Care homes, cafés and showrooms want a small, friendly helper that brings drinks to seated guests, shows menus and takes video calls. We make such machines and sell them through dealers, who service them with hand tools. We need a wheeled service robot: a child-sized figure holding a tray, with a head that turns and nods.

It works indoors on smooth floors and accessibility ramps, among children who twist heads and people who spill drinks. It must stop before a descending stair, and one control must cut its motors. The touchscreen measures at least 150 mm across its diagonal. A dealer must be able to change the battery without opening the figure.

It parks on our existing dock, whose two contacts stand 43 and 51 mm above the floor.

We assemble in house, and have sheet-metal, welding, sawing and machining shops. Regular suppliers cover plastics, rubber, castings, extrusions, springs, coatings and circuit boards.

| Need | Target or limit |
|---|---|
| Output | 2,000 a year |
| Works cost | 650 euros, tooling repaid in three years |
| Height, width, length | 1,050, 400, 450 mm at most |
| Turning on the spot | within a 650 mm circle |
| Mass | 16 kg at most, for one person to lift |
| Drinks | 1.5 kg (15 N); two glasses with 50 mm feet, one with a 35 mm foot |
| Tray rim | 450 to 600 mm above the floor |
| Speed | at least 0.4 m/s |
| Ramp | 1:12, loaded |
| Supply | 12 V, 15 W on average, 4 h |
| Finger on the screen | 10 N without rocking |
| Head | turns 40° each way, nods through 20° |

**Design reasoning**

## What the figure has to withstand

Positions are in millimetres from the floor under the middle of the drive axle: x to the robot's left, y rearward, z up.

- **Ramp.** At 14.5 kg plus 1.5 kg the robot weighs 157 N. A 1:12 slope takes 13 N, and rolling at 3% takes 5 N: 18 N in all.
- **Energy.** 15 W / 12 V × 4 h = 5 Ah.
- **Tipping.** A finger pushes backward up to 721 mm above the floor, at the top of the screen.
- **Hands.** A child twists the head. An adult pulls at the shoulders while a foot holds the base down; I take 100 N.

## Standing still, yet gripping the floor

Turning on the spot calls for two driven wheels on one axle near the middle. What supports the rest is the main choice.

| Layout | Result |
|---|---|
| Driven wheels and one front caster | Nothing supports the robot behind the axle, where the finger pushes it |
| Rigid wheels, two sprung casters | 1 mm of give at a caster 139 mm from the axle moves the head, 828 mm up, by 6 mm |
| **Two unsprung swivel casters, sprung drive wheels** | The figure stands firm fore and aft, and springs keep the wheels down |

At the foot of a ramp the wheels hang over a hollow. Trailing casters touch the floor at y = −139 and 122. The hollow is therefore 139/12 × 122/261 = 5.4 mm deep. The swing frame lets the wheels sink about 6.6 mm.

Both drives share this frame. Two springs press it with 31 N each, (60 − 40) mm × about 1.57 N/mm. Levers of 54 and 86 mm bring 39 N to the wheels. With the drives' own weight I estimate 55 N for the pair. The ramp then needs a grip of 18/55 = 0.33, which suits a soft tread.

Sideways only the wheels give support. One lifts at 55 N × 136 mm = 7.5 N·m, or about 10 N at the top of the screen, and the head leans 12 mm before the guide posts stop the frame. More wheel travel would add to this, so the casters must give support at the sides too.

I take the tray's load at y = −135, ahead of the recesses' centres and just inside the front contact. The battery lies low between this point and the axle.

## Drive

- **Torque.** 18 N × 0.08 m / 2 = 0.72 N·m per wheel. The gearmotor is rated at 1.0 N·m and peaks at 2.3, which is also the coupling's rating.
- **Speed.** 60 rpm on a 160 mm wheel gives 0.5 m/s.
- **Bearings.** Two 608 bearings carry an 8 mm axle, so the gearbox takes no wheel load. If the wheels carry nearly everything, 79 N each acts 20.5 mm outside the outer bearing. That makes 32 MPa in the axle.

The cost aim settles two purchases. Brushed gearmotors cost less than brushless ones. A sealed 9 Ah lead-acid battery costs less than lithium, and its 2.6 kg does useful work low in the base. At 1.25 A it gives about 7.7 Ah, and 6.2 Ah at 80% with age. A 7 Ah battery in the same case is cheaper and lighter, but would give 6 Ah and then 4.8 Ah, short of the 5 Ah needed.

## A steel skeleton under a thin skin

Load-bearing shells would need thick walls and could not come off for service. A single central mast would stand in the way of the console between the feet. I use two 20 × 20 × 1.5 mm steel uprights, hidden in the legs. For the 100 N pull at shoulder height, 680 mm above the flanges, 68 N·m / (2 × 595 mm³) = 57 MPa in the tubes, which yield at 235. Their 3 mm flanges see roughly 200 MPa behind the tubes, so flanges, welds and chassis need a closer sum and a pull test.

The tray could hang on the arms. The drinks alone would then put 15 N × 168 mm = 2.5 N·m into the arms' roots. A post carries the tray straight to the chassis instead, and the arms only reach for it. The post's 19 mm bore has room for the ends of the two M5 screws that hold the tray.

The tray's rim stands at 503 mm. Its recesses have flat floors of about 58 and 41 mm, with about 9 mm between neighbours.

## A neck that forgives hands

The head turns only 45° each way, so its leads can twist. A hollow column with a 12 mm bore replaces a slip ring. Lugs stop the turn at 50°.

Turning and nodding use the same motor, clutch and 20:60 gears, which keeps the parts list short. A head of about 0.8 kg, 10 mm out of balance, needs 0.08 N·m; each axis is rated at 0.4 N·m. The clutch slips at 145 N × 2 faces × 0.2 × 4.7 mm × 3 = 0.8 N·m, before a hand can strip the teeth: 34 N on a tooth makes about 22 MPa, and acetal yields near 65. At 50° the lugs take the whole twist; their strength is still to be worked out.

## Making 2,000 a year

Three years' output is 6,000 robots. That should repay moulds, while laid-up or vacuum-formed shells would need trimming by hand every time. Arms, feet, ear caps and wheel covers each serve both sides, which saves moulds.

| Pieces | Material | Process | What it asks of the shape |
|---|---|---|---|
| Outer shells, vent hood, tray, grips | ABS | injection moulding | 2.5 mm walls, 3 mm in the base; draft; half-lap seams |
| Crown, eye lenses | PC | injection moulding | even walls |
| Wheel hub and tread | PA6-GF30, TPE | moulded over a steel insert | a bead that locks the tread |
| Bearing blocks, pan carrier | PA6-GF30 | moulded, seats bored | one bore for both wheel bearings |
| Gears | acetal | injection moulding | gate marks clear of working faces |
| Chassis, swing frame, brackets, cheeks | mild steel S235 | laser, brake, zinc | straight bends |
| Uprights, post | mild steel S235 | sawn, welded, powder coated | flat flanges |
| Axles, pins, clutch hubs | steel 11SMnPb30 | turned | round steps |
| Neck column, yoke hub, bearing spacer | aluminium 6061-T6 | turned | through bores |
| Windows, belly disc, light strips | acrylic | cut from sheet | flat outlines |

Motors, casters, bearings, couplings, screen, computer, sensors and switches are bought.

## Seeing stairs, and stopping

Four distance sensors under the tray's bar look down and ahead at 20°. They meet the floor 235 mm ahead of the front caster. The motors' rated torque brakes with 2 × 1.0 N·m / 0.08 m = 25 N, if the tread grips. At 16 kg, stopping from 0.5 m/s takes 80 mm, and 0.1 s of delay adds 50 mm. Braking lightens the wheels to 55 − 25 × 44/86 = 42 N, so this takes a grip of 0.6; with 0.33, the robot stops in about 180 mm. Four floor sensors in the base guard the short distances. The rear pair looks just 26 mm past the reversing caster, so the robot backs at only 0.15 m/s. Just after forward travel that caster still stands at y = 122, 2 mm inside their view, while stopping takes 7 + 15 = 22 mm. The controller therefore lets the robot back only into its dock, which must stand at least 1 m from any stair. Elsewhere the robot turns round. That only avoids the fault: the rear pair must look more than 20 mm farther back.

The stop button opens the motor supply. Releasing it starts nothing. It stands on the collar behind the head, about 780 mm above the floor. On the console between the feet, at 120 mm, an adult would have to stoop for it.

## Leads

Power rises through the left leg, with the stop button's two cores in the same lead, and data through the right. One lead climbs the post, and five pass the neck column. The leads from base to figure have slack, so the two can be parted before unplugging.

## Building it, and getting back in

1. Build chassis, drives, boards and tub into a complete running gear.
2. Add uprights and post bridge, then deck, wheels, post and tray.
3. Lower the closed legs over the uprights; bolt on hip and chest frames.
4. Fit chest, collar, head, arms and back.
5. Put in the battery from beneath.

The battery comes out through a hatch with four screws. For boards and drives, 28 screws free the whole running gear from the figure: eight in the wheel covers, eight in the deck, eight in the uprights and four in the bridge.

## Check against the brief

| Target | Verdict |
|---|---|
| Height, width, length | Met: about 925 mm with the head raised, 348, about 396 mm |
| Turning circle | Met: about 550 mm |
| Mass | Estimated at 14.5 kg; to be weighed |
| Drinks | Glasses fit, with about 6 mm to spare at the tightest; 15 N to be tested on the finished tray |
| Tray rim | Met: 503 mm |
| Speed | 0.5 m/s at the motor's rated speed; to be tested loaded |
| Ramp | Missed: a stopped robot may creep, and it rocks over the crest. Torque suffices; grip to be tested |
| Supply, 4 h | 5 of about 7.7 Ah used at this current, and 6.2 Ah available at 80% with age; to be tested with an aged battery |
| 10 N on the screen | Estimated to hold to about 14 N at its top edge, with the rear caster at its worst; to be tested |
| Head | Met: 45° each way, 24° of nod |
| Twisted head | Slips at about 0.8 N·m, as far as the lugs; both to be tested |
| Screen | Met: 178 mm diagonal |
| Stairs | Forward, about 130 mm needed, 180 mm with less grip, and 235 mm available; in reverse it can miss by 20 mm, so the rear sensors must move, and until then it backs only into its dock, clear of stairs; to be tested |
| Motor cut-off | Provided; to be tested |
| Dock | Contacts match, at 43 and 51 mm; docking to be tested |
| Battery change | Met: through the hatch, with the robot laid down |
| Output, cost | Moulds, shared parts, brushed motors and the lead-acid battery serve them; not costed: parts, labour and a 6,000th of the tooling have to fit within 650 euros |

Trade-offs, and what must change:

- There is no holding brake. The motors brake electrically, so a stopped robot may creep on a ramp. Each wheel needs a spring-applied brake on its tread for at least 13 N × 0.08 m / 2 = 0.52 N·m, at some cost and current; whether the 15 W cover that current is to be checked.
- From rest it climbs a square edge of only about 3 mm, by estimate. Higher sills need a bevel.
- The wheels rise just 2 mm, so the robot rocks from one caster to the other over a ramp's crest. They must rise 5.4 mm, as they sink at its foot, with more room for the drives under deck and legs.
- The shells shed drips but are not sealed. A spill from above would enter the vents in the console between the feet, so a hood covers them. They stay high, and the hood is open at both sides, to let out hydrogen from the charging battery; cooling and a spilled glass are to be tested. The main switch beside them is uncovered, and needs a splash boot.

Not yet in the model that follows:

- Holding up release: brakes, wheel travel, sideways support, rear floor sensors, switch boot.

design.py (build123d, millimetres) builds the pieces and their assembly, and ends with product, the parts list, where each made piece names the folder of its shop programs. Its other words: bodies: what moves as one, the first standing still; joins: how the copies of a body hold; joints: a tree, each at 0 in the pose drawn; stops: copies that meet at the end of a range; couples: gears, screws, belts and cables; rolls: how it runs on the floor; springs: their two ends; cables: drawn only; order: each copy with the way it comes from, and how far; show: about six seconds of the product at work; along: threaded on before the wire is fixed; in_place: wound, tied or threaded where it sits; limbs: a latch, tab or flap that bends as part of its piece; carries: the load of its use; yearly: how many are made in a year; spec: the ratings, loads, sizes and flows of such a product; drives: what moves each axis; tools: tool points with their payload. Part 1 of 5:

FILE: design.py
"""Tray-carrying service robot: a moulded figure on a two-wheeled deck, with a head that turns and nods."""

import functools
import math
from bisect import bisect
from itertools import accumulate

from build123d import *


# ---------------------------------------------------------------- sizes

WALL, BASE_WALL = 2.5, 3  # mouldings
SHEET, PLATE, BRACKET_T, CAP_T = 2, 3, 4, 5  # steel
PILOT, BOSS_D, CLEAR_D, WELL_BORE, WELL_D = 2.3, 6, 3.4, 6.8, 10.6  # for 2.9 mm screws in plastic
SMALL_PILOT = 1.8  # for 2.2 mm screws
TONGUE_H, TONGUE_OUT, TONGUE_IN, SEAM_PLAY = 2, 1.3, 2.45, 0.1  # the half-lap of a seam, measured in from the skin
COVE_R, TIGHT_COVE_R, LAND, OPEN_END_LEAN = 1.2, 0.8, 0.8, 3  # mouldings: inside corners, blunted edges, and the lean of an open end, where the mould's halves shut

# base
BASE_HALF, BASE_FRONT, BASE_FRONT_CORNER, BASE_REAR, FRONT_CORNER_R, REAR_CORNER_R = 155, -196, -176, 160, 44, 50
TUB_Z, TUB_TOP, DECK_LOW, DECK_Z, TUB_EDGE_R, DECK_EDGE_R = 14, 61, 64, 98, 22, 14
ARCH_IN, ARCH_OUT, ARCH_Z, ARCH_R, ARCH_EDGE_R = 116, 156, 84, 100, 15
COVER_R, COVER_IN, COVER_OUT, COVER_LOW = 85, 156.2, 161, 30
COVER_SCREWS = [(side * y, z) for y, z in ((48, 136), (46, 46)) for side in (1, -1)]
CONSOLE_W, CONSOLE_L, CONSOLE_Y, CONSOLE_TOP, ROCKER_Y = 50, 94, 4, 120, -27
HOOD_W, HOOD_L, HOOD_H = 60, 38, 7  # the roof over the console's vents
VENT_Y, VENT_PITCH, VENTS, VENT_IN, VENT_LOW, VENT_W = 11, 5, 7, 17, 112, 2
BEACON_Y, BEACON_D, BEACON_RING_D, BEACON_RING_H, DECK_BLEND_R = 137, 16, 22, 1.2, 4
TOWERS = [(side * x, y) for x, y in ((84, -174), (137, -118), (139, 108), (60, 148)) for side in (1, -1)]
TOWER_TOP = 70
TUB_SCREWS = [(side * x, y) for x, y in ((66, -150), (106, -62), (108, 52)) for side in (1, -1)]
SONAR_Z, SONAR_D, SONAR_PAIR, FRONT_SONAR_ANGLES, REAR_SONAR_X = 49, 12.5, 13, (22, 52), (84, 108)
JACK_X, CONTACT_W, CONTACT_H, CONTACT_Z = 36, 44, 4, (43, 51)
CLIFFS = [(side * 139, y) for y in (-148, 124) for side in (1, -1)]  # floor sensors, outside the wheels' track: 148 ahead of the wheels, 26 ahead of the reversing caster
CLIFF_BODY, CLIFF_WINDOW, CLIFF_TAB, FLOOR_SENSOR_Z = (10, 14, 5), (7, 12, 2), 11, 34

# chassis
CHASSIS_Z, CHASSIS_BREAK = 21, 0.3  # the lower edges of the openings for battery and casters are broken by that much
CHASSIS_TOP = CHASSIS_Z + PLATE
RAIL_X, RAIL_ENDS, RAIL_TOP, CHASSIS_WINDOW = 122, (-100, 72), 40, (48, 38, 5)  # the chassis' sides are bent up
LANE_X, LANE_Z, CLIP_Y = 114.5, 32.5, (-60, 30)  # leads run in clips along these rails
BATTERY_SIZE, BATTERY_REAR, TERMINAL_X, TERMINAL_IN = (151, 94, 65), -22.5, 68, 12
TAB_RISE, TAB_L, RECEPTACLE_L = 5, 11, 21  # the 6.3 mm tabs are bent to lie along the lid
BATTERY_FRONT, BATTERY_TOP = BATTERY_REAR - BATTERY_SIZE[1], CHASSIS_Z + BATTERY_SIZE[2]
BATTERY_Y = BATTERY_REAR - BATTERY_SIZE[1] / 2
HATCH, HATCH_TAB, HATCH_SCREW, TERMINAL_ROOM = (160, 92), (184, 14), (85, 19), (33, 73, 12)  # the battery goes in and out from beneath
STRAP_W, STRAP_IN, STRAP_SCREW_X, PAD = 20, 77, 90, 4
BATTERY_PAD = (140, 18, 3, 6)  # length, width, corner, thickness
BRIDGE_W, BRIDGE_TOP, BRIDGE_SCREW_X, BRIDGE_SCREW_Y = 58, 94, 92, 18
FLANGE_SIDE, FLANGE_HOLES = 56, 40
CASTER_Y, REAR_CASTER_Y, CASTER_TOP, CASTER_HOLES, CASTER_TRAIL, CASTER_R, CASTER_ROOM = -151, 110, 55, 30, 12, 20, 69
HAT_IN, HAT_W, HAT_SCREW = 37, 44, (49, 14)
BRAKE_Y, BRAKE_BODY, BRAKE_HOLES, BRAKE_FOOT, BRAKE_TAG_X = 48, (50, 15, 15), (39.7, 21.4), 2.5, 35  # a 50 W resistor in an aluminium case
BASE_BOARD, BASE_BOARD_AT, BOARD_HOLE_IN, BASE_BOARD_LIFT, BOARD_LIFT, BOARD_T = (80, 60), (82, 110), 4, 8, 4, 1.6

# swing frame: the robot stands on two rigid casters, and springs press its drive wheels on the floor
SWING_Z, SWING_X, SWING_IN, SWING_RAIL_TOP = 32, 107, 81, 50
SWING_TOP = SWING_Z + PLATE
PIVOT_Y, PIVOT_Z, PIVOT_LUG, PIVOT_D, PIVOT_COLLAR_D, PIVOT_PLAY, PIVOT_HOLE = -86, 44, 9, 8, 12, 0.5, 5.2
BUSH_D, BUSH_FLANGE_D, BUSH_FLANGE_T = 10, 15, 1
GUIDE_AT, GUIDE_D, GUIDE_FOOT_D, GUIDE_SLOT, GUIDE_SHOULDER, GUIDE_TOP = (89.5, -32), 12, 8, (11, 9.5), 36.4, 75
SPRING_D, SPRING_WIRE, SPRING_COILS, SPRING_FREE = 16, 1.4, 8, 60  # 31 N each as fitted: with the drives' own weight the wheels carry 55 N

# wheel drives
AXLE_Z, WHEEL_R, RIM_R, WHEEL_X, WHEEL_W, WHEEL_WEB, KEY_WAY = 80, 80, 73, 136, 20, 3, 18
MOTOR_FACE, MOTOR_DROP, MOTOR_HOLES, MOTOR_BOLT_ANGLES, MOTOR_BOSS_D, MOTOR_SHAFT_L = 69, 7, 31, (0, 180, 240, 300), 12, 15
BRACKET_W, MOTOR_PLATE, MOTOR_PILLAR_L, BEARING_FOOT_X, FOOT_SCREW_Y = 40, (40, 42), 25, 87, 12
COUPLING_X, COUPLING_L, COUPLING_D, COUPLING_HUB, COUPLING_SCREWS = 77, 22, 19, 7.8, (4, 18)  # both shafts end inside their hubs, clear of the sliding disc
BLOCK_X, BLOCK_L, BLOCK_D, BLOCK_FLANGE, BLOCK_SEAT_D, BLOCK_SEAT_L, BEARING_W = 101, 20, 28, 4, 21.96, 18, 7
BLOCK_SCREWS = [(side * 15.5, z) for z in (9, -23) for side in (1, -1)]
BLOCK_PEGS, CLOSE_HOLE = [(side * 16, -MOTOR_DROP) for side in (1, -1)], 3.2
AXLE_START, HUB_X, HUB_L, AXLE_D, AXLE_FLAT = 91.5, 126, 14, 8, 3
HUB_D, SPIGOT_D, SPIGOT_L, DRIVE_PIN_R, AXLE_TAP = 21, 9, 2.5, 7.2, 8  # a wheel leaves its spigot within the arch, and drops through the tub's slot
WHEEL_SLOT, WHEEL_SLOT_Y = (27, 166), -3
PIN_D, PIN_L, PIN_TIGHT, PIN_SLIP, FOOT_PIN = 3, 6, 2.97, 3.1, (79, 15)

# feet and legs
FOOT_X, FOOT_W, FOOT_FRONT, FOOT_REAR, FOOT_TOP, FOOT_SCREW = 70, 76, -53, 66, 120, (22, -36)
LEG_Y, LEG_LOW, LEG_TOP = 30, 98, 517.5
# height, inner x, outer x, depth in front, depth behind, fullness
LEG_ROWS = [(96, 41, 99, 28, 28, 3.6), (124, 41, 99, 28, 28, 3.6), (150, 38, 103, 31, 31, 3.3), (200, 31, 110, 37, 38, 3), (245, 27, 108, 38, 36, 3), (280, 27, 105, 38, 32, 3.2),
            (296, 24, 107, 42, 34, 3.3), (312, 21, 108, 46, 42, 3.4), (332, 19, 107, 46, 42, 3.4), (356, 17, 105, 43, 38, 3.4), (430, 9, 103, 45, 43, 3.6), (490, 5, 99, 44, 46, 3.6), (518, 5, 98, 43, 46, 3.6)]
KNEE_X, TENDON_PITCH = 64, 36
CALF_X, CALF_LINES, CALF_ROWS = 67, (264, 271, 278), [(200, 11, 7, 4), (245, 13, 9.5, 4), (280, 13, 10, 4), (312, 13, 10.5, 4)]
LEG_SCREWS, LEG_RIBS = [(86, 108, 4), (26, 504, 16), (48, 504, 16)], (200, 400, 513)
UPRIGHT_X, UPRIGHT_Y, UPRIGHT, UPRIGHT_WALL, UPRIGHT_R, UPRIGHT_TOP, UPRIGHT_FLANGE_Y = 68, 35, 20, 1.5, 2.5, 698, 49
HIP_TOP, HIP_FRONT, HIP_REAR, HIP_BOLTS, BACK_SCREW = 551, -43.5, 95, (523, 537), (32, 89)
FRAME_TOP, FRAME_FRONT, FRAME_REAR, FRAME_BOLTS, EAR_W, TIE_Z = 700, -17.5, 80, (664, 680), 32, 570
STAY_X, STAY_IN, LEAD_X, FRAME_EAR_W, REST_W = 44, 36, 27, 38, 6  # the chest frame's stays for the screen clamp, its notches for leads, and its ears and lugs on the uprights
NECK_BOARD, NECK_BOARD_Y, SPEAKER_Y, SPEAKER_SCREW_X = (70, 54), 12, 68, 25

# torso; rows: height, half width, depth from the seam, fullness, crown
SEAM_Y, SKIRT_Z, TORSO_TOP = 38, 494.5, 751
TORSO_SIDE = [(494, 104), (520, 105), (560, 106), (605, 106), (640, 106), (690, 106), (722, 106), (738, 105), (747, 103), (754, 98)]
CHEST_ROWS = [(z, half, *rest) for (z, half), rest in zip(TORSO_SIDE, [(84, 6, 0.12), (94, 6, 0.14), (108, 6.5, 0.14), (115, 7.5, 0.1), (108, 8, 0.06), (93, 8, 0.08), (83, 7.5, 0.08), (78, 6, 0.08), (74, 4.6, 0.08), (67, 3.6, 0.08)])]
BACK_ROWS = [(z, half, deep, n) for (z, half), (deep, n) in zip(TORSO_SIDE, [(60, 3.8), (67, 3.5), (81, 3.1), (91, 2.9), (95, 2.7), (100, 2.6), (106, 2.7), (111, 2.9), (114, 3), (116, 3)])]
PANEL_ROWS = [(515, 104, 67, 3.9), (560, 104, 83.5, 3.5), (605, 104, 94, 3.4), (640, 104, 98.5, 3.4), (690, 104, 104, 3.6), (745, 104, 115.5, 3.8)]
PANEL_HALF, PANEL_LOW, PANEL_TOP, PANEL_R = 82, 538, 738, 50
SEAT_ROWS, WAIST_Z = [(490, 107, 58, 3.5), (520, 108, 64, 3.2), (560, 109, 77, 2.9), (610, 109, 87, 2.7)], (542, 590)  # the hip stands back below the waist's arc
HIP_FACE, PLATE_POINT_Z, PLATE_SLOPE = -25, 497, 29
SHOULDER, SHOULDER_R, LIP_LAND = (123, SEAM_Y, 707), 51, 1
SCREEN_AT, SCREEN_LEAN, WINDOW, PANEL_SIZE, GASKET = (0, -46, 676.7), 17, (161, 92), (168, 102, 5.5), 1
GASKET_FREE = 1.5  # foam, squeezed by a third
GASKET_OUTSIDE, GASKET_INSIDE = (*PANEL_SIZE[:2], 2), (WINDOW[0] + 0.6, WINDOW[1] + 0.6, 1)
CLAMP_X, CLAMP_Z, CLAMP_HALF, COMPUTER_HOLES, COMPUTER_DROP, COMPUTER_T = 62, (614, 738), 55, (58, 49), 18, 2.4
KEY_X, KEY_Z, KEY_PITCH, KEY_SIZE = -91, 677, 18.5, (8, 13)
KEY_WEB_Y, KEY_BOARD_Y, KEY_SCREW_SPAN, KEY_BOARD = -26, -23.1, 70, (14, 80)
KEY_ARM_X, KEY_SPINE_X, KEY_ROOT = 7, 10.2, 7.5  # each key hangs on a spring arm
KEY_PILOT_DEEPER = 1  # the key board's upper boss is short: its hole runs on into the wall, clear of the screw's point
PIR_Z, PIR_D, MIC_X, MIC_D, PINHOLE_Z, PINHOLE_D = 737, 10, 16, 2, 747, 1.5
BELLY_AT, BELLY_LEAN, BELLY_D, RING_D = (0, -65, 564), 12, 64, 104
BELLY_FLOOR, BELLY_SCREW_X, LAMP_BOARD, LAMP_PLUG = -46, 20, (20, 28), 9
COLLAR_HALF, COLLAR_FRONT, COLLAR_REAR, COLLAR_Z, COLLAR_SLOPE, COLLAR_PIT = 95, 86, 115, 770, 6, (84, 100)
STOP_AT, STOP_D, STOP_SEAT_D = (0, 125, 779), 16, 32  # the stop button stands behind the head; its seat has room for a tube spanner
STANDOFF_R, STANDOFF_ANGLES, STANDOFF_L = 38, (30, 150, 270), 40

# arms; rows: distance from the shoulder, half width, height above and below the seam, fullness
ARM_X, ARM_ROOT, GRIP_AT, GRIP_D = 137, (33, 698), (-200, 492), 24.6
ARM_ROWS = [(4, 30, 31, 31, 2.5), (56, 30, 31, 31, 2.5), (112, 27.5, 25, 33, 2.5), (123, 27, 24, 33, 2.6), (134, 28.5, 26, 35, 2.8), (162, 28, 25, 34, 2.8), (176, 25.5, 23, 31, 2.5),
            (215, 23.5, 21.5, 26, 2.3), (254, 21, 20.5, 22, 2.2), (261, 19.5, 19, 20, 2.2), (268, 17.5, 17.5, 18, 2.2), (279, 21, 22, 19, 2.4), (297, 24, 26, 20, 2.8), (314, 24.5, 25, 20, 3.2), (326, 23, 19, 16, 3.2), (331.5, 19.5, 12, 11, 3), (333.5, 14, 6, 6, 2.8)]
ARM_LINES, ELBOW_PAD = (58, 196, 248), (131, 165, 19)
RELIEF, ELBOW_PLATE = 1.2, (124, 178, 19)  # raised plates beside the elbow: start, end, and distance from the arm's middle
HAND_PLATE = [(274, 11), (294, 17.5), (324, 19)]  # and on the back of the hand: distance from the shoulder, half width
ARM_SCREWS, ROOT_SCREW, ARM_TONGUE = (84, 182, 240), (13, 8), (24, 292)

# post and tray
POST_Y, POST_LEAN, POST_TOP, POST_D, POST_WALL, POST_OPENING = -126, 9.5, 439, 22, 1.5, 80
POST_ROWS = [(96, 57, 57), (102, 50, 51), (112, 39, 42), (128, 28, 32), (150, 20, 24), (178, 16.6, 20), (190, 16.2, 20), (230, 16, 20), (441, 16, 20)]  # height, half width, half depth
POST_SCREWS, POST_BOLT_Y, TRIM_LOW, TRIM_HALF, BOOT_Z = (230, 400), 5.5, 180, 11, 140
POST_FOOT_Z = DECK_Z + 0.7  # room for the gate's vestige under the cover
TRAY_SEAM, TRAY_RIM, TRAY_FLOOR, TRAY_LOW, TRAY_HALF, TRAY_REAR = GRIP_AT[1], 503, 491, 467, 109, -50
CUPS, CUP_FLOOR, CUP_WINDOW, CUP_DIMPLE_Y = [(65, -106, 66), (0, -91, 49), (-65, -106, 66)], 483, (3, 6), -127
BAR_END, BAR_R = 112, 15
BAR_ROWS = [(0, -231, -160, 15, 42), (45, -226, -166, 15, 32), (80, -218, -180, 15, 18), (95, -215, -185, 15, 15), (114, -215, -185, 15, 15)]  # x, front, rear, above and below the seam
GRIP_CAP_D, GRIP_DRAFT = 33, 0.55
GRIP_IN, GRIP_SCREW_X, TANG_END, TANG_SCREW_X, TANG_DROP = 100, 106, 78, 84, 4  # a tang runs on under the tray's floor to a second screw
TRAY_SCREWS = [(side * x, y) for x, y in ((82, -152), (32, -146), (36, -73)) for side in (1, -1)]
STAIR_Y, STAIR_Z, STAIR_LEAN, STAIR_D = -201, 477, 20, 12  # four beams under the bar meet the floor 235 ahead of the caster
STAIR_BEAMS = [(36, 0), (52, 15)]  # x and splay: the outer pair looks 45 outside the wheels' track
BAR_SCREW = (66, -211, 484)  # holds the bar shut beside each grip
TRAY_BOSS_Z, TRAY_BOARD, TRAY_BOARD_Y, TRAY_BOARD_Z, TRAY_BOARD_SCREW = 478, (146, 32), -101, 477, (27, -112)

# head, in its own frame: centre at the origin, looking level along -y
HEAD_AT, HEAD_R, HEAD_LIFT, FACE_FLAT, EAR_X = (0, 26, 828), 85, 16, 5, 62
EYE_AT, EYE_TURN, EYE_RISE, EYE_SIZE, LENS_SUNK = (32, -66, 12.5), 14, 5, (31, 40), 13.8
NOSE_ROWS = [(-26, 7, 5.5, 2), (-12, 11, 10.4, 2), (2, 15, 11.8, 2), (13, 19, 12.4, 2), (20, 19, 10.2, 2.1), (30, 13, 3.6, 2)]  # down from the centre, half width, height
CROWN_CORNER, CROWN_FRONT, CROWN_HALF, CROWN_REAR = (30, -61), -63, 50, 62
HUMP_ROWS = [(-68, 36, 29, 1.7), (-48, 30, 32, 1.7), (-18, 16, 32, 1.8)]
CROWN_POST, SHELF_Z, CROWN_FEED_Y = (24, 48), 44, 56  # the crown stands on four shelves, and is filled through a fifth, free post
CAMERA_Z, CAMERA_D, FILL_X, FILL_D = 66, 11, 10.5, 4.5
BROW, JAW, CHIN_Z = (61, 41), (61, -36), -64
EAR_RING, EAR_GAP, EAR_LAND_D = (27, 36), 50, 113.6
EYE_FLOOR, CHEEK_X, CHEEK_HALF, REAR_SCREW, REAR_PEG_Z, EAR_PEG_Y, EAR_GROMMET = -52, 52, 47, (36, 29), -10, 24, (6, 9, 12)  # the ears' pegs and grommets pass inside the tilt clutch
EAR_BORE, NECK_HALF, NECK_FRONT, NECK_REAR = 111.6, 36, 25, 46  # the openings end in lands; the neck's is measured from the seam
HEAD_TONGUES = [(-62, -43.5), (43.5, 52)]  # degrees above the ears' axis
GROMMET_LIP = 1.5  # a grommet's sizes are bore, hole and outside

# neck drives; heights are taken from the face of the plate that carries the motor
MODULE, PINION_TEETH, SENSOR_TEETH, WHEEL_TEETH, GEAR_Z, GEAR_W = 0.8, 20, 30, 60, 15, 6
CENTRES, POT_CENTRES = (MODULE * (teeth + WHEEL_TEETH) / 2 for teeth in (PINION_TEETH, SENSOR_TEETH))
POT_SHAFT_D, POT_FLAT, POT_GRIP, POT_TAB_X, POT_TAB_HOLE = 6, 1.5, 0.04, 7.8, 3.2  # at the middle of its track a potentiometer's flat looks away from its tab
GATE_ANGLES, PAN_GATE_R, TILT_GATE_R, PINION_GATE_R = (60, 180, 300), 16.2, 5.3, 6.2  # the gears' pin gates
PAN_MOTOR_ANGLE, PAN_POT_ANGLE, TILT_SPREAD, NECK_MOTOR_HOLES = 90, 210, 54, 17
CARRIER_R, CARRIER_SEAT_D, CARRIER_ANGLES, LUG_ANGLE, LUG_SPAN, PAN_STOP = 28, 36.96, (0, 156, 300), -30, 20, 50
COLUMN_D, COLUMN_BORE, COLUMN_SHOULDER, COLUMN_TOP, COLUMN_PIN_Z, JOURNAL_D, NECK_GROMMET = 30, 12, 26, 72, 23, 25, (11, 14, 17.5)
STUB_D, STUB_L, STUB_SCREW_Z, STUB_CLEAR, YOKE_HUB_D, YOKE_HUB_L, YOKE_SCREW = 20, 11, 79, 3.2, 32, 14, (10.5, 7.5)
YOKE_HALF, YOKE_W, TILT_SCREW_R = 24, 25, 14
HUB_Z, HUB_SCREW_Z, HUB_FLAT, PINION_TOP, PRESSURE_T = 2.5, 6.5, 2.3, GEAR_Z + GEAR_W + 0.5, 1
DISCS, DISC_SIZE, DISC_FREE, DISC_FITTED = 3, (12.5, 6.2, 0.35), 0.8, 0.5  # DIN 2093 C 12.5 in series: 145 N, and 125 to 155 N over 0.2 of scatter each way
HUB_TOP = PINION_TOP + PRESSURE_T + DISCS * DISC_FITTED  # the clutch washer is screwed down on this shoulder


# ---------------------------------------------------------------- sculpted forms

X, Y, Z = Vector(1, 0, 0), Vector(0, 1, 0), Vector(0, 0, 1)
SIDES = (1, -1)
cache = functools.cache


def tan(angle):
    return math.tan(math.radians(angle))


def polar(radius, angle):
    return radius * math.cos(math.radians(angle)), radius * math.sin(math.radians(angle))


def half_outline(s, a0, a1, high, n, crown=0.0, sunk=0.0, slope=tan(1.5)):
    """Half an outline across X at s: a0 to a1 wide, high above the parting and sunk below it. n: 2 an ellipse, 8 nearly square; crown arches its top."""
    middle, half, high, fine = (a0 + a1) / 2, (a1 - a0) / 2, high + sunk, []
    lean = min(slope * high, 0.6 * half)
    for k in range(401):
        u, v = math.cos(k * math.pi / 400), abs(math.sin(k * math.pi / 400))
        u, v = (c / (abs(u) ** n + v**n) ** (1 / n) for c in (u, v))
        fine.append(Vector(s, middle + (half - lean * v) * u, high * v * (1 - crown * u * u) - sunk))
    steps = [b - a for a, b in zip(fine, fine[1:])]
    run = [0, *accumulate(step.length + (half + high) / 600 * steps[max(k - 1, 0)].get_angle(steps[min(k + 1, 399)]) for k, step in enumerate(steps))]
    spots = [(bisect(run, at := run[-1] * k / 18) - 1, at) for k in range(1, 18)]
    points = [fine[0], *(fine[i] + steps[i] * ((at - run[i]) / (run[i + 1] - run[i])) for i, at in spots), fine[-1]]
    ways = [Vector(0, -lean, way * high).normalized() * (points[1] - points[0]).length for way in SIDES]
    return Edge.make_spline(points, ways, parameters=list(range(19)), scale=False)


def closed(edge):
    return Wire([edge, Edge.make_line(edge @ 1, edge @ 0)])


def even(rows, step):
    """Rows at even steps, on curves that pass through the given ones and never overshoot them."""
    steps = [math.hypot(b[0] - a[0], max(abs(v - u) for u, v in zip(a[1:4], b[1:4]))) for a, b in zip(rows, rows[1:])]
    rates = [[(v - u) / h for u, v in zip(a, b)] for a, b, h in zip(rows, rows[1:], steps)]
    slopes = [rates[0], *([2 * p * q / (p + q) if p * q > 0 else 0 for p, q in zip(a, b)] for a, b in zip(rates, rates[1:])), rates[-1]]
    out, count = [], max(round(sum(steps) / step), 5)
    for i in range(count):
        s, k = i * sum(steps) / (count - 1), 0
        while k < len(steps) - 1 and s > steps[k]:
            s, k = s - steps[k], k + 1
        t, h = s / steps[k], steps[k]
        out.append([(1 + 2 * t) * (1 - t) ** 2 * a + t * (1 - t) ** 2 * h * p + t * t * (3 - 2 * t) * b + t * t * (t - 1) * h * q for a, b, p, q in zip(rows[k], rows[k + 1], slopes[k], slopes[k + 1])])
    return out


def hull(rows, inset, at, step=10):
    """Half a smooth body along X of the plane at, through rows (s, a0, a1, high, n). With an inset it is the room inside, and runs past the ends and the parting."""
    rows, sections = even(rows, step), []
    for k, (s, a0, a1, high, n, *crown) in enumerate(rows):
        before, after = rows[max(k - 1, 0)], rows[min(k + 1, len(rows) - 1)]
        left, right, top = (math.hypot(1, (after[i] - before[i]) / (after[0] - before[0])) for i in (1, 2, 3))
        past = 0.4 * inset * ((k == len(rows) - 1) - (k == 0))
        sections.append(at * closed(half_outline(s + past, a0 + inset * left, a1 - inset * right, high - inset * top, n, sum(crown), 0.5 + 0.2 * abs(inset), tan(1.5) * min(max(left, right), 3))))
    return Solid.make_loft(sections)


def centred(rows):
    """Rows (s, half width, high, n) of a body that is the same on both sides."""
    return [(s, -half, half, *rest) for s, half, *rest in rows]


def beyond(point, way, reach=1200):
    """All that lies past a point in one direction."""
    return Solid.make_box(2 * reach, 2 * reach, reach, Plane(Plane(point, z_dir=way).from_local_coords((-reach, -reach, 0)), x_dir=Plane(point, z_dir=way).x_dir, z_dir=way))


def rod(start, way, diameter, length, taper=0.0):
    """A round bar from a point; it narrows by the taper in degrees."""
    plane = Plane(start, z_dir=way)
    return Solid.make_cone(diameter / 2, diameter / 2 - length * tan(taper), length, plane) if taper else Solid.make_cylinder(diameter / 2, length, plane)


def slab(x0, x1, y0, y1, z0, z1):
    return Solid.make_box(abs(x1 - x0), abs(y1 - y0), abs(z1 - z0), Plane((min(x0, x1), min(y0, y1), min(z0, z1))))


def spun(points, at=Plane.XY):
    """An outline of (radius, height) turned about Z of the plane."""
    return at * Solid.revolve(Face(Wire.make_polygon([(r, 0, z) for r, z in points])), 360, Axis.Z)


def oblong(plane, width, height, radius):
    """A rectangle with round corners, as a wire on the plane."""
    face = Face.make_rect(width, height)
    return plane * face.fillet_2d(radius, face.vertices()).outer_wire()


def oval(plane, width, height):
    return plane * Wire([Edge.make_ellipse(width / 2, height / 2)])


def between(*wires):
    return Solid.make_loft(list(wires), ruled=True)


def drawn(wire, way, length):
    return Solid.extrude(Face(wire), Vector(way) * length)


def ball(centre, radius, pole):
    return Solid.make_sphere(radius, Plane(centre, z_dir=pole))


def other_side(shape):
    return shape.mirror(Plane.YZ)


def reach(shape, start, way):
    """How far a ray runs from a point until it leaves a body."""
    return max((point - Vector(start)).dot(Vector(way)) for point, _ in shape.find_intersection_points(Axis(start, way)))


def inside_corners(shape, shortest=0.0, angle=38, hollow=False):
    """The edges where two faces of a moulding meet in a sharp inside corner; with hollow, the shape is the room inside it."""
    normals = {}
    for face in shape.faces():
        for edge in face.edges().filter_by(lambda e: e.length > shortest):
            normals.setdefault(edge, []).append(face.normal_at(edge @ 0.5))
    return ShapeList(edge for edge, (a, *rest) in normals.items() for b in rest if a.get_angle(b) > angle and (a.cross(b).dot(edge % 0.5) > 0) == hollow)


def boss(tip, way, length=60):
    """A screw boss that grows from its tip toward the wall."""
    return rod(tip, way, BOSS_D, length, -0.5)


def pilot(tip, way, room, deeper=0.0):
    """The hole of a boss, cored down to the wall."""
    return rod(Vector(tip) - Vector(way) * 2, way, PILOT + 0.12, 2 + min(reach(room, tip, way) - 0.4 + deeper, 24), 0.55)


def well(floor, way, length=90):
    """The tube that takes a screw's head from outside; floor is the face that meets the other piece."""
    return rod(floor, way, WELL_D, length, -0.8)


def well_bore(floor, way, length=90, grow=0.0):
    return rod(Vector(floor) + Vector(way) * (WALL - grow), way, WELL_BORE + 2 * grow, length, -0.8)


def clearance(at, way, diameter=CLEAR_D, length=4):
    return rod(Vector(at) - Vector(way) * length, way, diameter, 2 * length)


def blade(root, way, across, width, length, tip=1.3):
    """A drafted rib that stands on a line through root, and thickens along way."""
    plane = Plane(root, x_dir=across, z_dir=way)
    return between(plane * Wire.make_rect(width, tip), plane.offset(length) * Wire.make_rect(width + 2 * length * tan(1), tip + 2 * length * tan(0.5)))


def seam_faces(form, seam):
    return (form & seam * Face.make_rect(2000, 2000)).faces()


def tongue(form, seam, within):
    """The inner half of a shell's rim, carried across the seam along its z. form gives the body at an inset."""
    strips = [strip for face in seam_faces(form(TONGUE_OUT), seam) for strip in (face.cut(*seam_faces(form(TONGUE_IN), seam)) & within).faces()]
    return [Solid.extrude(Pos(seam.z_dir * -0.2) * strip, seam.z_dir * (TONGUE_H + 0.2)) for strip in strips]


def rebate(form, seam, within, grow=0.0):
    """The room for that tongue in the other shell."""
    faces = [part for face in seam_faces(form(TONGUE_OUT - SEAM_PLAY - grow), seam) for part in (face & within).faces()]
    return [Solid.extrude(Pos(-seam.z_dir) * face, seam.z_dir * (1 + TONGUE_H + 2 * SEAM_PLAY + grow)) for face in faces]


def heights(low, high):
    return slab(-300, 300, -300, 300, low, high)


def folded(line, thickness, plane, width):
    """A strip of sheet along a middle line on the plane, bent at an inside radius of one thickness; it reaches half its width to each side."""
    points = [Vector(p) for p in line]
    lefts = [Z.cross(b - a).normalized() for a, b in zip(points, points[1:])]
    mitres = [(a + b) / (1 + a.dot(b)) for a, b in zip([lefts[0], *lefts], [*lefts, lefts[-1]])]
    left, right = ([p + m * (side * thickness / 2) for p, m in zip(points, mitres)] for side in SIDES)
    face = Face(Wire.make_polygon(right + left[::-1]))
    for k in range(1, len(points) - 1):
        inner, outer = (left[k], right[k]) if lefts[k - 1].cross(lefts[k]).Z > 0 else (right[k], left[k])
        for corner, radius in ((inner, thickness), (outer, 2 * thickness)):
            face = face.fillet_2d(radius, [face.vertices().sort_by_distance(corner)[0]])
    return Solid.extrude(plane.offset(-width / 2) * face, plane.z_dir * width)


# ---------------------------------------------------------------- base shells


def base_plan(inset=0.0):
    """The base's outline at its seam."""
    rise = BASE_FRONT_CORNER - BASE_FRONT
    radius = (BASE_HALF**2 + rise**2) / (2 * rise)
    with BuildSketch() as plan:
        with Locations((0, BASE_REAR - inset)):
            Rectangle(2 * (BASE_HALF - inset), 500, align=(Align.CENTER, Align.MAX))
        with Locations((0, BASE_FRONT + radius)):
            Circle(radius - inset, mode=Mode.INTERSECT)
        fillet(plan.vertices().group_by(Axis.Y)[-1], REAR_CORNER_R - inset)
        fillet(plan.vertices().group_by(Axis.Y)[0], FRONT_CORNER_R - inset)
    return plan.face()


def base_half(z, height, edge, inset):
    """Deck or tub as a solid, from its rim at z up or down by height."""
    way = math.copysign(1, height)
    with BuildPart() as half:
        extrude(Pos(0, 0, z) * base_plan(inset), abs(height) - inset, dir=(0, 0, way), taper=1.5)
        fillet(half.faces().sort_by(Axis.Z)[-(way > 0)].edges(), edge - inset)
    return half.part


def arch_form(inset):
    r, (y, z) = ARCH_R - inset, polar(ARCH_R - inset, 3)
    foot = y + (ARCH_Z + z - DECK_LOW) * tan(3)
    with BuildPart() as arch:
        with BuildSketch(Plane.YZ.offset(ARCH_IN - 5)):
            with BuildLine():
                ThreePointArc((y, ARCH_Z + z), (0, ARCH_Z + r), (-y, ARCH_Z + z))
                Polyline((-y, ARCH_Z + z), (-foot, DECK_LOW), (foot, DECK_LOW), (y, ARCH_Z + z))
            make_face()
        extrude(amount=60)
        add([beyond((ARCH_IN + inset, 0, DECK_LOW), (-1, 0, tan(1))), beyond((ARCH_OUT - inset, 0, DECK_LOW), (1, 0, tan(1)))], mode=Mode.SUBTRACT)
        sides = arch.faces().sort_by(Axis.X)
        fillet([e for face in (sides[0], sides[-1]) for e in face.edges() if e.center().Z > DECK_LOW + 1], ARCH_EDGE_R - inset)
    return arch.part


@cache
def deck_form(inset):
    with BuildPart() as console:
        with BuildSketch(Plane((0, CONSOLE_Y, DECK_Z - 6))):
            RectangleRounded(CONSOLE_W - 2 * inset, CONSOLE_L - 2 * inset, 8 - inset)
        extrude(amount=CONSOLE_TOP - DECK_Z + 6 - inset, taper=3)
        fillet(console.faces().sort_by(Axis.Z)[-1].edges(), 4 - inset)
    arch = arch_form(inset)
    with BuildPart() as form:
        add(base_half(DECK_LOW, DECK_Z - DECK_LOW, DECK_EDGE_R, inset))
        add([arch, Rot(0, 0, 180) * arch, console.part])
        if not inset:  # arches and console blend into the deck
            top = form.faces().filter_by(Plane.XY).filter_by_position(Axis.Z, DECK_Z - 1, DECK_Z + 1)[0]
            fillet(top.edges().filter_by_position(Axis.Y, -ARCH_R, ARCH_R), DECK_BLEND_R)
    return form.part


@cache
def tub_form(inset):
    return base_half(TUB_TOP, TUB_Z - TUB_TOP, TUB_EDGE_R, inset)


def cover_holes(upper):
    """The wheel covers' screw holes in deck or tub: a point outside, and the way out."""
    return [(Vector(side * COVER_IN, y, z), X * side) for y, z in COVER_SCREWS if (z > DECK_LOW) == upper for side in SIDES]


def cover_pads(upper):
    """Ribs that thicken the wall behind the wheel covers' screws"""
    up = Z if upper else -Z
    return [rod(at - way * 3.8 - up * 5, up, 5.4, 44, -0.6) for at, way in cover_holes(upper)]


def key_ways():
    """A notch behind each wheel cover, for a key on the wheel's screw and for its washer"""
    r = KEY_WAY / 2
    with BuildPart() as notch:
        with BuildSketch(Plane.YZ.offset(ARCH_OUT - 8)):
            with BuildLine():
                ThreePointArc((r, AXLE_Z + 1), (0, AXLE_Z + r), (-r, AXLE_Z + 1))
                Polyline((-r, AXLE_Z + 1), (-r - 1, DECK_LOW - 1), (r + 1, DECK_LOW - 1), (r, AXLE_Z + 1))
            make_face()
        extrude(amount=10, dir=X)
    return [notch.part, other_side(notch.part)]


def vents(grow=0.0):
    """Slots over the console's two edges."""
    length = CONSOLE_W / 2 + 1 - VENT_IN
    return [blade((side * (VENT_IN + length / 2), VENT_Y + k * VENT_PITCH, VENT_LOW - grow), Z, X, length + 2 * grow, CONSOLE_TOP - VENT_LOW + 2, VENT_W + 2 * grow) for side in SIDES for k in range(VENTS)]


def make_deck():
    room = deck_form(BASE_WALL)
    with BuildPart() as deck:
        add(deck_form(0))
        add(room.cut(*[boss((x, y, TOWER_TOP), Z, 27) for x, y in TOWERS], *cover_pads(True)), mode=Mode.SUBTRACT)
        add([pilot((x, y, TOWER_TOP), Z, room) for x, y in TOWERS] + vents(), mode=Mode.SUBTRACT)
        add(rod((0, BEACON_Y, DECK_Z - 1), Z, BEACON_RING_D + 1, BEACON_RING_H + 1, 30))  # the ring round the dock sensor
        with BuildSketch(Plane.XY.offset(DECK_Z - 4)):
            with Locations((0, POST_Y)):
                Circle(POST_OPENING / 2)
            with Locations((0, BEACON_Y)):
                Circle(BEACON_D / 2)
            with Locations(both([(UPRIGHT_X - 6, UPRIGHT_Y - 6)])):
                RectangleRounded(UPRIGHT + 16, UPRIGHT + 16, 2)  # for an upright and its lead
            with Locations(both([((MOTOR_FACE + BLOCK_X + BLOCK_FLANGE) / 2, 0)])):
                RectangleRounded(BLOCK_X + BLOCK_FLANGE - MOTOR_FACE + 3, BRACKET_W + 6, 2)  # the drives rise into the feet
            with Locations([(side * FOOT_X + way * FOOT_SCREW[0], FOOT_SCREW[1]) for side in SIDES for way in SIDES]):
                Circle(CLEAR_D / 2)
        extrude(amount=6, mode=Mode.SUBTRACT)
        with BuildSketch(Plane.XY.offset(CONSOLE_TOP - 4)):
            with Locations((0, ROCKER_Y)):
                Rectangle(19.2, 12.9)
        extrude(amount=5, mode=Mode.SUBTRACT)
        add([rod(at, -way, SMALL_PILOT, 8) for at, way in cover_holes(True)] + key_ways(), mode=Mode.SUBTRACT)
        add([rod((side * BLOCK_X, 0, AXLE_Z), X * side, BLOCK_D + 4.8, BLOCK_L) for side in SIDES], mode=Mode.SUBTRACT)  # room over the bearing blocks
    return deck.part


def make_vent_hood():
    """It stands on its two ends, and is open at both sides to let out hydrogen."""
    middle = VENT_Y + (VENTS - 1) / 2 * VENT_PITCH
    with BuildPart() as hood:
        with BuildSketch(Plane((0, middle, CONSOLE_TOP))):
            RectangleRounded(HOOD_W, HOOD_L, 3)
        extrude(amount=HOOD_H, taper=1)
        fillet(hood.faces().sort_by(Axis.Z)[-1].edges(), 1.5)
        add(blade((0, middle, CONSOLE_TOP + HOOD_H - WALL), -Z, X, 2 * HOOD_W, HOOD_H, HOOD_L - 2 * WALL), mode=Mode.SUBTRACT)
    return hood.part


@cache
def sonar_places():
    """Planes on the tub's wall that look outward: the front pair, two at each front corner, four at the rear."""
    skin = tub_form(0)
    corner = min((e for e in base_plan().edges().filter_by(GeomType.CIRCLE) if e.radius < 100 and e.center().X > 0), key=lambda e: e.center().Y).arc_center
    rays = [((SONAR_PAIR, 0), (0, -1)), *(((corner.X, corner.Y), polar(1, angle - 90)) for angle in FRONT_SONAR_ANGLES), *(((x, 0), (0, 1)) for x in REAR_SONAR_X)]
    rays = [(Vector(side * x, y, SONAR_Z), Vector(side * u, v, 0)) for (x, y), (u, v) in rays for side in SIDES]
    return [Plane(start + way * (reach(skin, start, way) + 0.7), z_dir=way) for start, way in rays]


def corner_sonars():
    return sonar_places()[2:6]


def tub_side_holes():
    """Cutters for the holes that are moulded in the tub's wall, each with the way out."""
    holes = [(rod(p.origin, -p.z_dir, SONAR_D, 6), p.z_dir) for p in sonar_places() if p not in corner_sonars()]
    holes += [(rod(at, -way, SMALL_PILOT, 8), way) for at, way in cover_holes(False)]
    holes += [(rod((JACK_X, BASE_REAR, SONAR_Z), -Y, 8.1, 5), Y)]
    return holes + [(slab(side * (CONTACT_W / 2 + 0.1), side * (CONTACT_W / 2 - 1.1), BASE_REAR, BASE_REAR - 5, z - CONTACT_H / 2 - 0.1, z + CONTACT_H / 2 + 0.1), Y) for z in CONTACT_Z for side in SIDES]


def tub_wells():
    """Floors of the wells for the deck's screws"""
    return [(x, y, TOWER_TOP) for x, y in TOWERS]


def chassis_seat(x, y, inset):
    """A raised seat in the tub's floor, with room for a screw's head beneath"""
    return rod((x, y, CHASSIS_Z - inset), -Z, 15 - 2 * inset, 8, -8)


def cliff_screws():
    """Each floor sensor's tab points to the middle of the base"""
    return [(x - math.copysign(CLIFF_TAB, x), y, FLOOR_SENSOR_Z) for x, y in CLIFFS]


def hatch_outline(length, width, grow, joined=False):
    """The battery's way out, with room for its terminals; joined runs it into the front caster's opening."""
    inner, outer, ahead = TERMINAL_ROOM
    with BuildSketch() as outline:
        with Locations((0, BATTERY_Y)):
            RectangleRounded(length, width, 3)
        with Locations(((inner + outer) / 2, BATTERY_FRONT)):
            RectangleRounded(outer - inner + grow, 2 * ahead + grow, 3)
        if joined:
            with Locations((-22, BATTERY_FRONT)):
                Rectangle(outer, 2 * ahead + grow, align=(Align.MIN, Align.CENTER))
    return outline.sketch


def tub_moulding():
    room = tub_form(BASE_WALL)
    with BuildPart() as tub:
        add(tub_form(0))
        inside = [well(Vector(at) + Z * TONGUE_H, -Z) for at in tub_wells()] + [chassis_seat(x, y, 0) for x, y in TUB_SCREWS] + [boss(tip, -Z, 20) for tip in cliff_screws()]
        add(room.cut(*inside, *cover_pads(False)), mode=Mode.SUBTRACT)
        add([well(Vector(at) + Z * TONGUE_H, -Z, TOWER_TOP + TONGUE_H - TUB_TOP) for at in tub_wells()])
        add([rod(at, Z, BOSS_D + SEAM_PLAY, TONGUE_H, -10) for at in tub_wells()], mode=Mode.SUBTRACT)  # pilots for the deck's bosses
        add([well_bore(at, -Z) for at in tub_wells()] + [chassis_seat(x, y, WALL) for x, y in TUB_SCREWS], mode=Mode.SUBTRACT)
        add([clearance(at, Z) for at in tub_wells()] + [clearance((x, y, CHASSIS_Z), Z, 3.8) for x, y in TUB_SCREWS] + [pilot(tip, -Z, room) for tip in cliff_screws()], mode=Mode.SUBTRACT)
        with BuildSketch(Plane.XY.offset(TUB_Z - 1)):  # openings in the floor
            with Locations([(side * WHEEL_X, WHEEL_SLOT_Y) for side in SIDES]):
                RectangleRounded(*WHEEL_SLOT, 3)
            with Locations((0, CASTER_Y), (0, REAR_CASTER_Y)):
                Circle(CASTER_ROOM / 2)
            for points, size in ((UPRIGHT_BOLTS, 11), (BRIDGE_SCREWS + DRIVE_FEET, 9)):  # figure and drives are unscrewed through these
                with Locations(points):
                    Circle(size / 2)
        extrude(amount=20, taper=-1, mode=Mode.SUBTRACT)
        with BuildSketch(Plane.XY.offset(TUB_Z)):  # the floor sensors' windows
            with Locations(CLIFFS):
                RectangleRounded(*CLIFF_WINDOW)
        extrude(amount=FLOOR_SENSOR_Z - TUB_Z, mode=Mode.SUBTRACT)
        extrude(Pos(0, 0, TUB_Z - 1) * hatch_outline(HATCH_TAB[0] + 3, BATTERY_SIZE[1] + 3, 9, True), 6, dir=Z, mode=Mode.SUBTRACT)
        add([cutter for cutter, _ in tub_side_holes()], mode=Mode.SUBTRACT)
    return tub.part


def make_tub():
    with BuildPart() as tub:
        add(tub_moulding())
        add([rod(p.origin, -p.z_dir, SONAR_D, 6) for p in corner_sonars()], mode=Mode.SUBTRACT)
    return tub.part


def light_strip(front):
    """The dark red strip in the base's seam."""
    with BuildPart() as strip:
        with BuildSketch(Plane.XY.offset(TUB_TOP)):
            add(base_plan(0.4))
            add(base_plan(5), mode=Mode.SUBTRACT)
            with Locations((0, -ARCH_R + 12 if front else ARCH_R - 12)):
                Rectangle(400, 200, align=(Align.CENTER, Align.MAX if front else Align.MIN), mode=Mode.INTERSECT)
        extrude(amount=DECK_LOW - TUB_TOP)
    return strip.part


def make_front_strip():
    return light_strip(True)


def make_rear_strip():
    return light_strip(False)


COVER_PLANE = Plane((COVER_IN, 0, ARCH_Z), x_dir=Y, z_dir=X)


def cover_outline(inset):
    low = COVER_LOW + inset - ARCH_Z
    half = math.sqrt((COVER_R - inset) ** 2 - low**2)
    with BuildSketch() as outline:
        with BuildLine():
            ThreePointArc((half, low), (0, COVER_R - inset), (-half, low))
            Line((-half, low), (half, low))
        make_face()
        fillet(outline.vertices(), 14 - inset)
    return outline.sketch


def cover_form(inset):
    with BuildPart() as form:
        extrude(cover_outline(inset), COVER_OUT - COVER_IN - inset, dir=Z, taper=15)
    return form.part


def make_wheel_cover():
    high, seats = COVER_OUT - COVER_IN, [(y, z - ARCH_Z) for y, z in COVER_SCREWS]
    with BuildPart() as cover:
        add(cover_form(0))
        fillet(cover.faces().sort_by(Axis.Z)[-1].edges(), 2.5)
        extrude(cover_outline(0.4), high, dir=Z, taper=1, mode=Mode.INTERSECT)  # a land round the rim
        add(cover_form(WALL), mode=Mode.SUBTRACT)
        with BuildSketch(Plane.XY.offset(high)):  # spokes of the hub cap
            with PolarLocations(40, 5, 90):
                Trapezoid(34, 15, 80, rotation=0)
            Circle(14)
        extrude(amount=-0.7, mode=Mode.SUBTRACT)
        for (y, z), (_, height) in zip(seats, COVER_SCREWS):  # each boss reaches the drafted wall
            wall = ARCH_OUT - (height - DECK_LOW) * tan(1) if height > DECK_LOW else BASE_HALF - (TUB_TOP - height) * tan(1.5)
            add(rod((y, z, wall - COVER_IN + 0.08), Z, 7, high - 1 - wall + COVER_IN, -2))
        with Locations([(y, z, high) for y, z in seats]):
            CounterBoreHole(1.3, 2.4, 2.8)
    return cover.part


def make_charge_contact():
    with BuildPart() as contact:
        add(folded([(-CONTACT_W / 2 + 0.5, -9), (-CONTACT_W / 2 + 0.5, 1.5), (CONTACT_W / 2 - 0.5, 1.5), (CONTACT_W / 2 - 0.5, -9)], 1, Plane.XY, CONTACT_H))
    return contact.part


# ---------------------------------------------------------------- feet and legs


def foot_form(inset):
    with BuildPart() as form:
        with BuildSketch(Plane((0, (FOOT_FRONT + FOOT_REAR) / 2, DECK_Z))):
            RectangleRounded(FOOT_W - 2 * inset, FOOT_REAR - FOOT_FRONT - 2 * inset, 9 - inset)
        extrude(amount=FOOT_TOP - DECK_Z - inset, taper=3)
        fillet(form.faces().sort_by(Axis.Z)[-1].edges(), 5 - inset)
    return form.part


def make_foot():
    room, tips = foot_form(WALL), [(way * FOOT_SCREW[0], FOOT_SCREW[1], DECK_Z) for way in SIDES]
    _, inner, outer, deep, _, n = LEG_ROWS[0]
    half = (outer - inner) / 2 + 0.6
    ankle = Wire([Plane((0, LEG_Y, 0), x_dir=Z, z_dir=Y * way) * half_outline(FOOT_TOP - 4, -half, half, deep + 0.6, n) for way in SIDES])
    with BuildPart() as foot:
        add(foot_form(0))
        add(room.cut(*[boss(tip, Z) for tip in tips]), mode=Mode.SUBTRACT)
        add([drawn(ankle, Z, 5), *[pilot(tip, Z, room) for tip in tips]], mode=Mode.SUBTRACT)
    return foot.part


@cache
def leg_form(way, inset):
    """The left leg's front (way -1) or rear half, with kneecap, or tendons and calf rib."""
    at = Plane((0, LEG_Y, 0), x_dir=Z, z_dir=Y * way)
    rows = [(z, *sorted((way * inner, way * outer)), rear if way > 0 else front, n) for z, inner, outer, front, rear, n in LEG_ROWS]
    pads = [(KNEE_X, [(288, 16, 8, 2.4), (302, 24, 19, 2.6), (322, 27, 23, 2.6), (346, 22, 19, 2.4), (362, 14, 10, 2.2)])] if way < 0 else [
        (KNEE_X + side * TENDON_PITCH / 2, [(322, 10, 8, 2), (336, 12, 15.5, 2), (356, 11, 13.5, 2), (384, 8, 7, 2)]) for side in SIDES] + [(CALF_X, CALF_ROWS)]
    with BuildPart() as form:
        add(hull(rows, inset, at))
        add([hull(centred(pad), inset, Plane((x, LEG_Y + way * 28, 0), x_dir=Z, z_dir=Y * way), 7) for x, pad in pads])
    return form.part


def leg_joints():
    """Where the rear half's wells meet the front half's bosses."""
    return [(x, LEG_Y - ahead, z) for x, z, ahead in LEG_SCREWS]


LEG_SEAM = functools.partial(leg_form, -1), Plane((0, LEG_Y, 0), z_dir=Y)
SADDLE = [(7, -25), (7.5, -10.2), (8.7, -10.2), (10.1, -8.8), (10.6, -5), (10.1, 10.2)]  # half of it; the trunk's plug passes ahead of the upright


def leg_rebate(grow=0.0):
    return rebate(*LEG_SEAM, heights(LEG_LOW + 3 - grow, LEG_TOP - 7.5 + grow), grow)


def leg_ends(way):
    return [beyond((0, LEG_Y, z), (0, way * tan(OPEN_END_LEAN), up)) for z, up in ((LEG_LOW, -1), (LEG_TOP, 1))]

@cache
def leg_half(way):
    room, out = leg_form(way, WALL), Y * way
    slot = drawn(Plane((UPRIGHT_X, UPRIGHT_Y, 0)) * Wire.make_polygon([*SADDLE, *((-x, y) for x, y in SADDLE[::-1])]), Z, 600)
    ribs = [blade((60, LEG_Y, z), out, X, 130, 50, 1.1).cut(slot) for z in LEG_RIBS]  # saddles on the upright
    with BuildPart() as leg:
        add(leg_form(way, 0))
        add([beyond((0, LEG_Y, 0), -out), *leg_ends(way)], mode=Mode.SUBTRACT)
        if way < 0:  # screws, hidden in the foot and under the hip
            add(room.cut(*ribs, *[boss(tip, out) for tip in leg_joints()]), mode=Mode.SUBTRACT)
            add([pilot(tip, out, room) for tip in leg_joints()], mode=Mode.SUBTRACT)
            add(tongue(*LEG_SEAM, heights(LEG_LOW + 3.2, LEG_TOP - 7.7)))
        else:
            add(room.cut(*ribs, *[well(tip, out) for tip in leg_joints()]), mode=Mode.SUBTRACT)
            add([blade((CALF_X, LEG_Y + 30, z), out, X, 18, 12, 1.6).cut(leg_form(way, 0.6)) for z in CALF_LINES], mode=Mode.SUBTRACT)
            add(leg_rebate(), mode=Mode.SUBTRACT)
            add([well(tip, out, LEG_Y - tip[1] + TONGUE_H + 2 * SEAM_PLAY) for tip in leg_joints()])
            add([well_bore(tip, out) for tip in leg_joints()], mode=Mode.SUBTRACT)
            add([clearance(tip, out) for tip in leg_joints()], mode=Mode.SUBTRACT)
    return leg.part


def make_left_leg_front():
    return leg_half(-1)


def make_left_leg_rear():
    return leg_half(1)


def make_right_leg_front():
    return other_side(leg_half(-1))


def make_right_leg_rear():
    return other_side(leg_half(1))


# ---------------------------------------------------------------- torso

FRONT_PLANE = Plane((0, SEAM_Y, 0), x_dir=Z, z_dir=-Y)
REAR_PLANE = Plane((0, SEAM_Y, 0), x_dir=Z, z_dir=Y)
SCREEN = Plane(SCREEN_AT, x_dir=X, z_dir=(0, *polar(1, 180 - SCREEN_LEAN)))  # the glass; its z looks out
BELLY = Plane(BELLY_AT, x_dir=X, z_dir=(0, *polar(1, 180 + BELLY_LEAN)))  # the disc's face
ARM_WAY = (Vector(0, *GRIP_AT) - Vector(0, *ARM_ROOT)).normalized()
ARM_L = math.dist(GRIP_AT, ARM_ROOT)


def arm_plane(side):
    """X runs down the arm, Z is its upper side."""
    return Plane((side * ARM_X, *ARM_ROOT), x_dir=ARM_WAY, z_dir=(0, ARM_WAY.Z, -ARM_WAY.Y))


def arm_socket(side, play=0.3):
    """The opening that an arm takes in its shoulder."""
    _, half, high, _, n = ARM_ROWS[0]
    outline = Wire([Rot(turn, 0, 0) * half_outline(0, -half - play, half + play, high + play, n) for turn in (0, 180)])
    return arm_plane(side) * drawn(outline, X, 64)


def collar_half(way, inset, z):
    return (REAR_PLANE if way > 0 else FRONT_PLANE) * half_outline(z, inset - COLLAR_HALF, COLLAR_HALF - inset, (COLLAR_REAR if way > 0 else COLLAR_FRONT) - inset, 3 if way > 0 else 1.75, slope=tan(3))


def collar_outline(inset, z):
    return Wire([collar_half(way, inset, z) for way in SIDES])


def torso_top(way, inset):
    return beyond((0, SEAM_Y, TORSO_TOP - inset), (0, way * tan(0.6), 1))


def shoulders(inset):
    return [ball((side * SHOULDER[0], *SHOULDER[1:]), SHOULDER_R - inset, X * side) for side in SIDES]


def neck_prism(way, inset, z, height):
    """Half of the neck's outline, drawn up; in front it stands back from the lip."""
    return drawn(closed(Pos(0, 3 * (way < 0) - way * 0.1, 0) * collar_half(way, inset, z)), Z, height)


def screen_recess(grow):
    """The bevel round the screen; with grow, the wall behind it."""
    (w, h), seat = WINDOW, SCREEN.offset(GASKET - 0.5 * (grow == 0))
    return between(oblong(seat, w + 2.6 * grow, h + 2.6 * grow, 1 + grow), oblong(SCREEN.offset(17).shift_origin(SCREEN.from_local_coords((0, -2, 17))), w + 14 + 2.6 * grow, h + 16 + 2.6 * grow, 3 + grow))


def belly_dish(grow):
    r = BELLY_D / 2 + 0.2
    return spun([(0, -2 - grow), (r + 0.6 * grow, -2 - grow), (r + 1 + 0.6 * grow, -0.4 * grow), (r + 20, 8.5 - 1.1 * grow), (r + 20, 12), (0, 12)], BELLY)


def belly_cup(grow):
    """Lamp room behind the belly disc"""
    return rod((0, BELLY_FLOOR + grow, BELLY_AT[2]), -Y, 52 + 2 * grow, 30, -2)


@cache
def chest_skin():
    return hull(centred(CHEST_ROWS), 0, FRONT_PLANE, 8)


@cache
def chest_form(inset):
    hip = drawn(oblong(Plane((0, HIP_FACE + 60, 480)), 224 - 2 * inset, 120 - 2 * inset, 38 - inset), Z, 130)
    under = [beyond(Vector(0, HIP_FACE, PLATE_POINT_Z) - way * inset, way) for way in (Vector(side * tan(PLATE_SLOPE), -0.3, -1).normalized() for side in SIDES)]
    step = slab(-120, 120, -90, 10, 485, 600).cut(slab(-130, 130, -100, 20, 480, 620).cut(*under)).cut(hip)
    r = RING_D / 2 - 1.1 * inset
    with BuildPart() as form:
        add(hull(centred(CHEST_ROWS), inset, FRONT_PLANE, 8) if inset else chest_skin())
        add(step, mode=Mode.SUBTRACT)
        add(spun([(0, 6 - inset), (r - 4, 6 - inset), (r - 1.2, 5 - 0.8 * inset), (r, 2.5 - 0.5 * inset), (r + 11, -38), (0, -38)], BELLY))
        add(between(*(closed(Pos(0, 0.3, 0) * collar_half(-1, by + 1.4 * inset, z)) for by, z in ((15, TORSO_TOP - 15), (-0.6, TORSO_TOP + 2)))))  # the collar's lip
        add([torso_top(-1, inset), screen_recess(inset), belly_dish(inset), belly_cup(inset)], mode=Mode.SUBTRACT)
        add(shoulders(inset))
    return form.part


def key_heights():
    return [KEY_Z + k * KEY_PITCH for k in (-1, 0, 1)]


def clamp_line():
    """The screen clamp's middle line, as (y, z)."""
    low, high = (SCREEN.from_local_coords((0, way * CLAMP_HALF, -PANEL_SIZE[2] - SHEET / 2)) for way in (-1, 1))
    return [(low.Y, CLAMP_Z[0] - 6), (low.Y, low.Z), (high.Y, high.Z), (high.Y, CLAMP_Z[1] + 6)]


def clamp_screws():
    line = clamp_line()
    return [(side * CLAMP_X, y - SHEET / 2, z) for (y, _), z in zip((line[0], line[-1]), CLAMP_Z) for side in SIDES]


def key_screws():
    return [(KEY_X, KEY_WEB_Y, KEY_Z + way * KEY_SCREW_SPAN / 2) for way in SIDES]


def belly_screws():
    return [(k * BELLY_SCREW_X, BELLY_FLOOR, BELLY_AT[2]) for k in (-1, 0, 1)]


SENSOR_Y = -33  # rear faces of the sockets for motion sensor and microphones


def torso_trim(way):
    """What lies past a torso half's seam and below its skirt."""
    return [beyond((0, SEAM_Y, 0), -Y * way), beyond((0, SEAM_Y, SKIRT_Z), (0, way * tan(OPEN_END_LEAN), -1))]


def neck_ring(way):
    """The upstand inside the collar: the back hooks in by it, and on the chest it only shuts the gap"""
    return neck_prism(way, 3, TORSO_TOP - 1.6, 5).cut(beyond((0, SEAM_Y, TORSO_TOP + 3), (0, way * tan(0.6), 1)), torso_trim(way)[0])


FLANK_SEAM = (lambda inset: hull(centred(CHEST_ROWS), inset, FRONT_PLANE, 8)), REAR_PLANE
FLANK_TONGUE, BACK_DROP = (502, 648), 4  # the back comes in that much low, and is pushed up into the collar


def shoulder_seams(low, inner):
    """The chest carries the tongue at the flanks and the back over the shoulders, so each holds the other in line"""
    return [(lambda inset, k=k: shoulders(inset)[k], FRONT_PLANE, slab(side * inner, side * 200, 0, 80, low, 800)) for k, side in enumerate(SIDES)]


def torso_rebate(way, grow=0.0):
    if way > 0:
        return rebate(*FLANK_SEAM, heights(FLANK_TONGUE[0] - 0.2 - grow, FLANK_TONGUE[1] + BACK_DROP + 0.5 + grow), grow)
    return [room for seam in shoulder_seams(SHOULDER[2] + 1 - grow, 110 - grow) for room in rebate(*seam, grow)]


def torso_corners(shell, **kind):
    """The long inside corners of chest or back, but for the seats of the half-lap and the collar."""
    return inside_corners(shell, 80, **kind).filter_by(lambda e: abs(e.center().Y - SEAM_Y) > WALL and e.center().Z < TORSO_TOP - WALL)


def socket_lips(shell):
    """The thin edges where the arms' sockets leave the shoulders."""
    def on_lip(at):
        at = Vector(abs(at.X), at.Y, at.Z)
        return abs((at - SHOULDER).length - SHOULDER_R) < 0.01 and socket.distance_to(at) < 0.01

    socket = arm_socket(1).shell()
    return shell.edges().filter_by(lambda e: on_lip(e @ 0.5))


def mouth(x, z, diameter):
    """The countersunk mouth of a small hole in the chest."""
    skin = -reach(chest_form(0), (x, 0, z), -Y)
    return rod((x, skin + 1, z), -Y, diameter - 0.2, 4, -25)
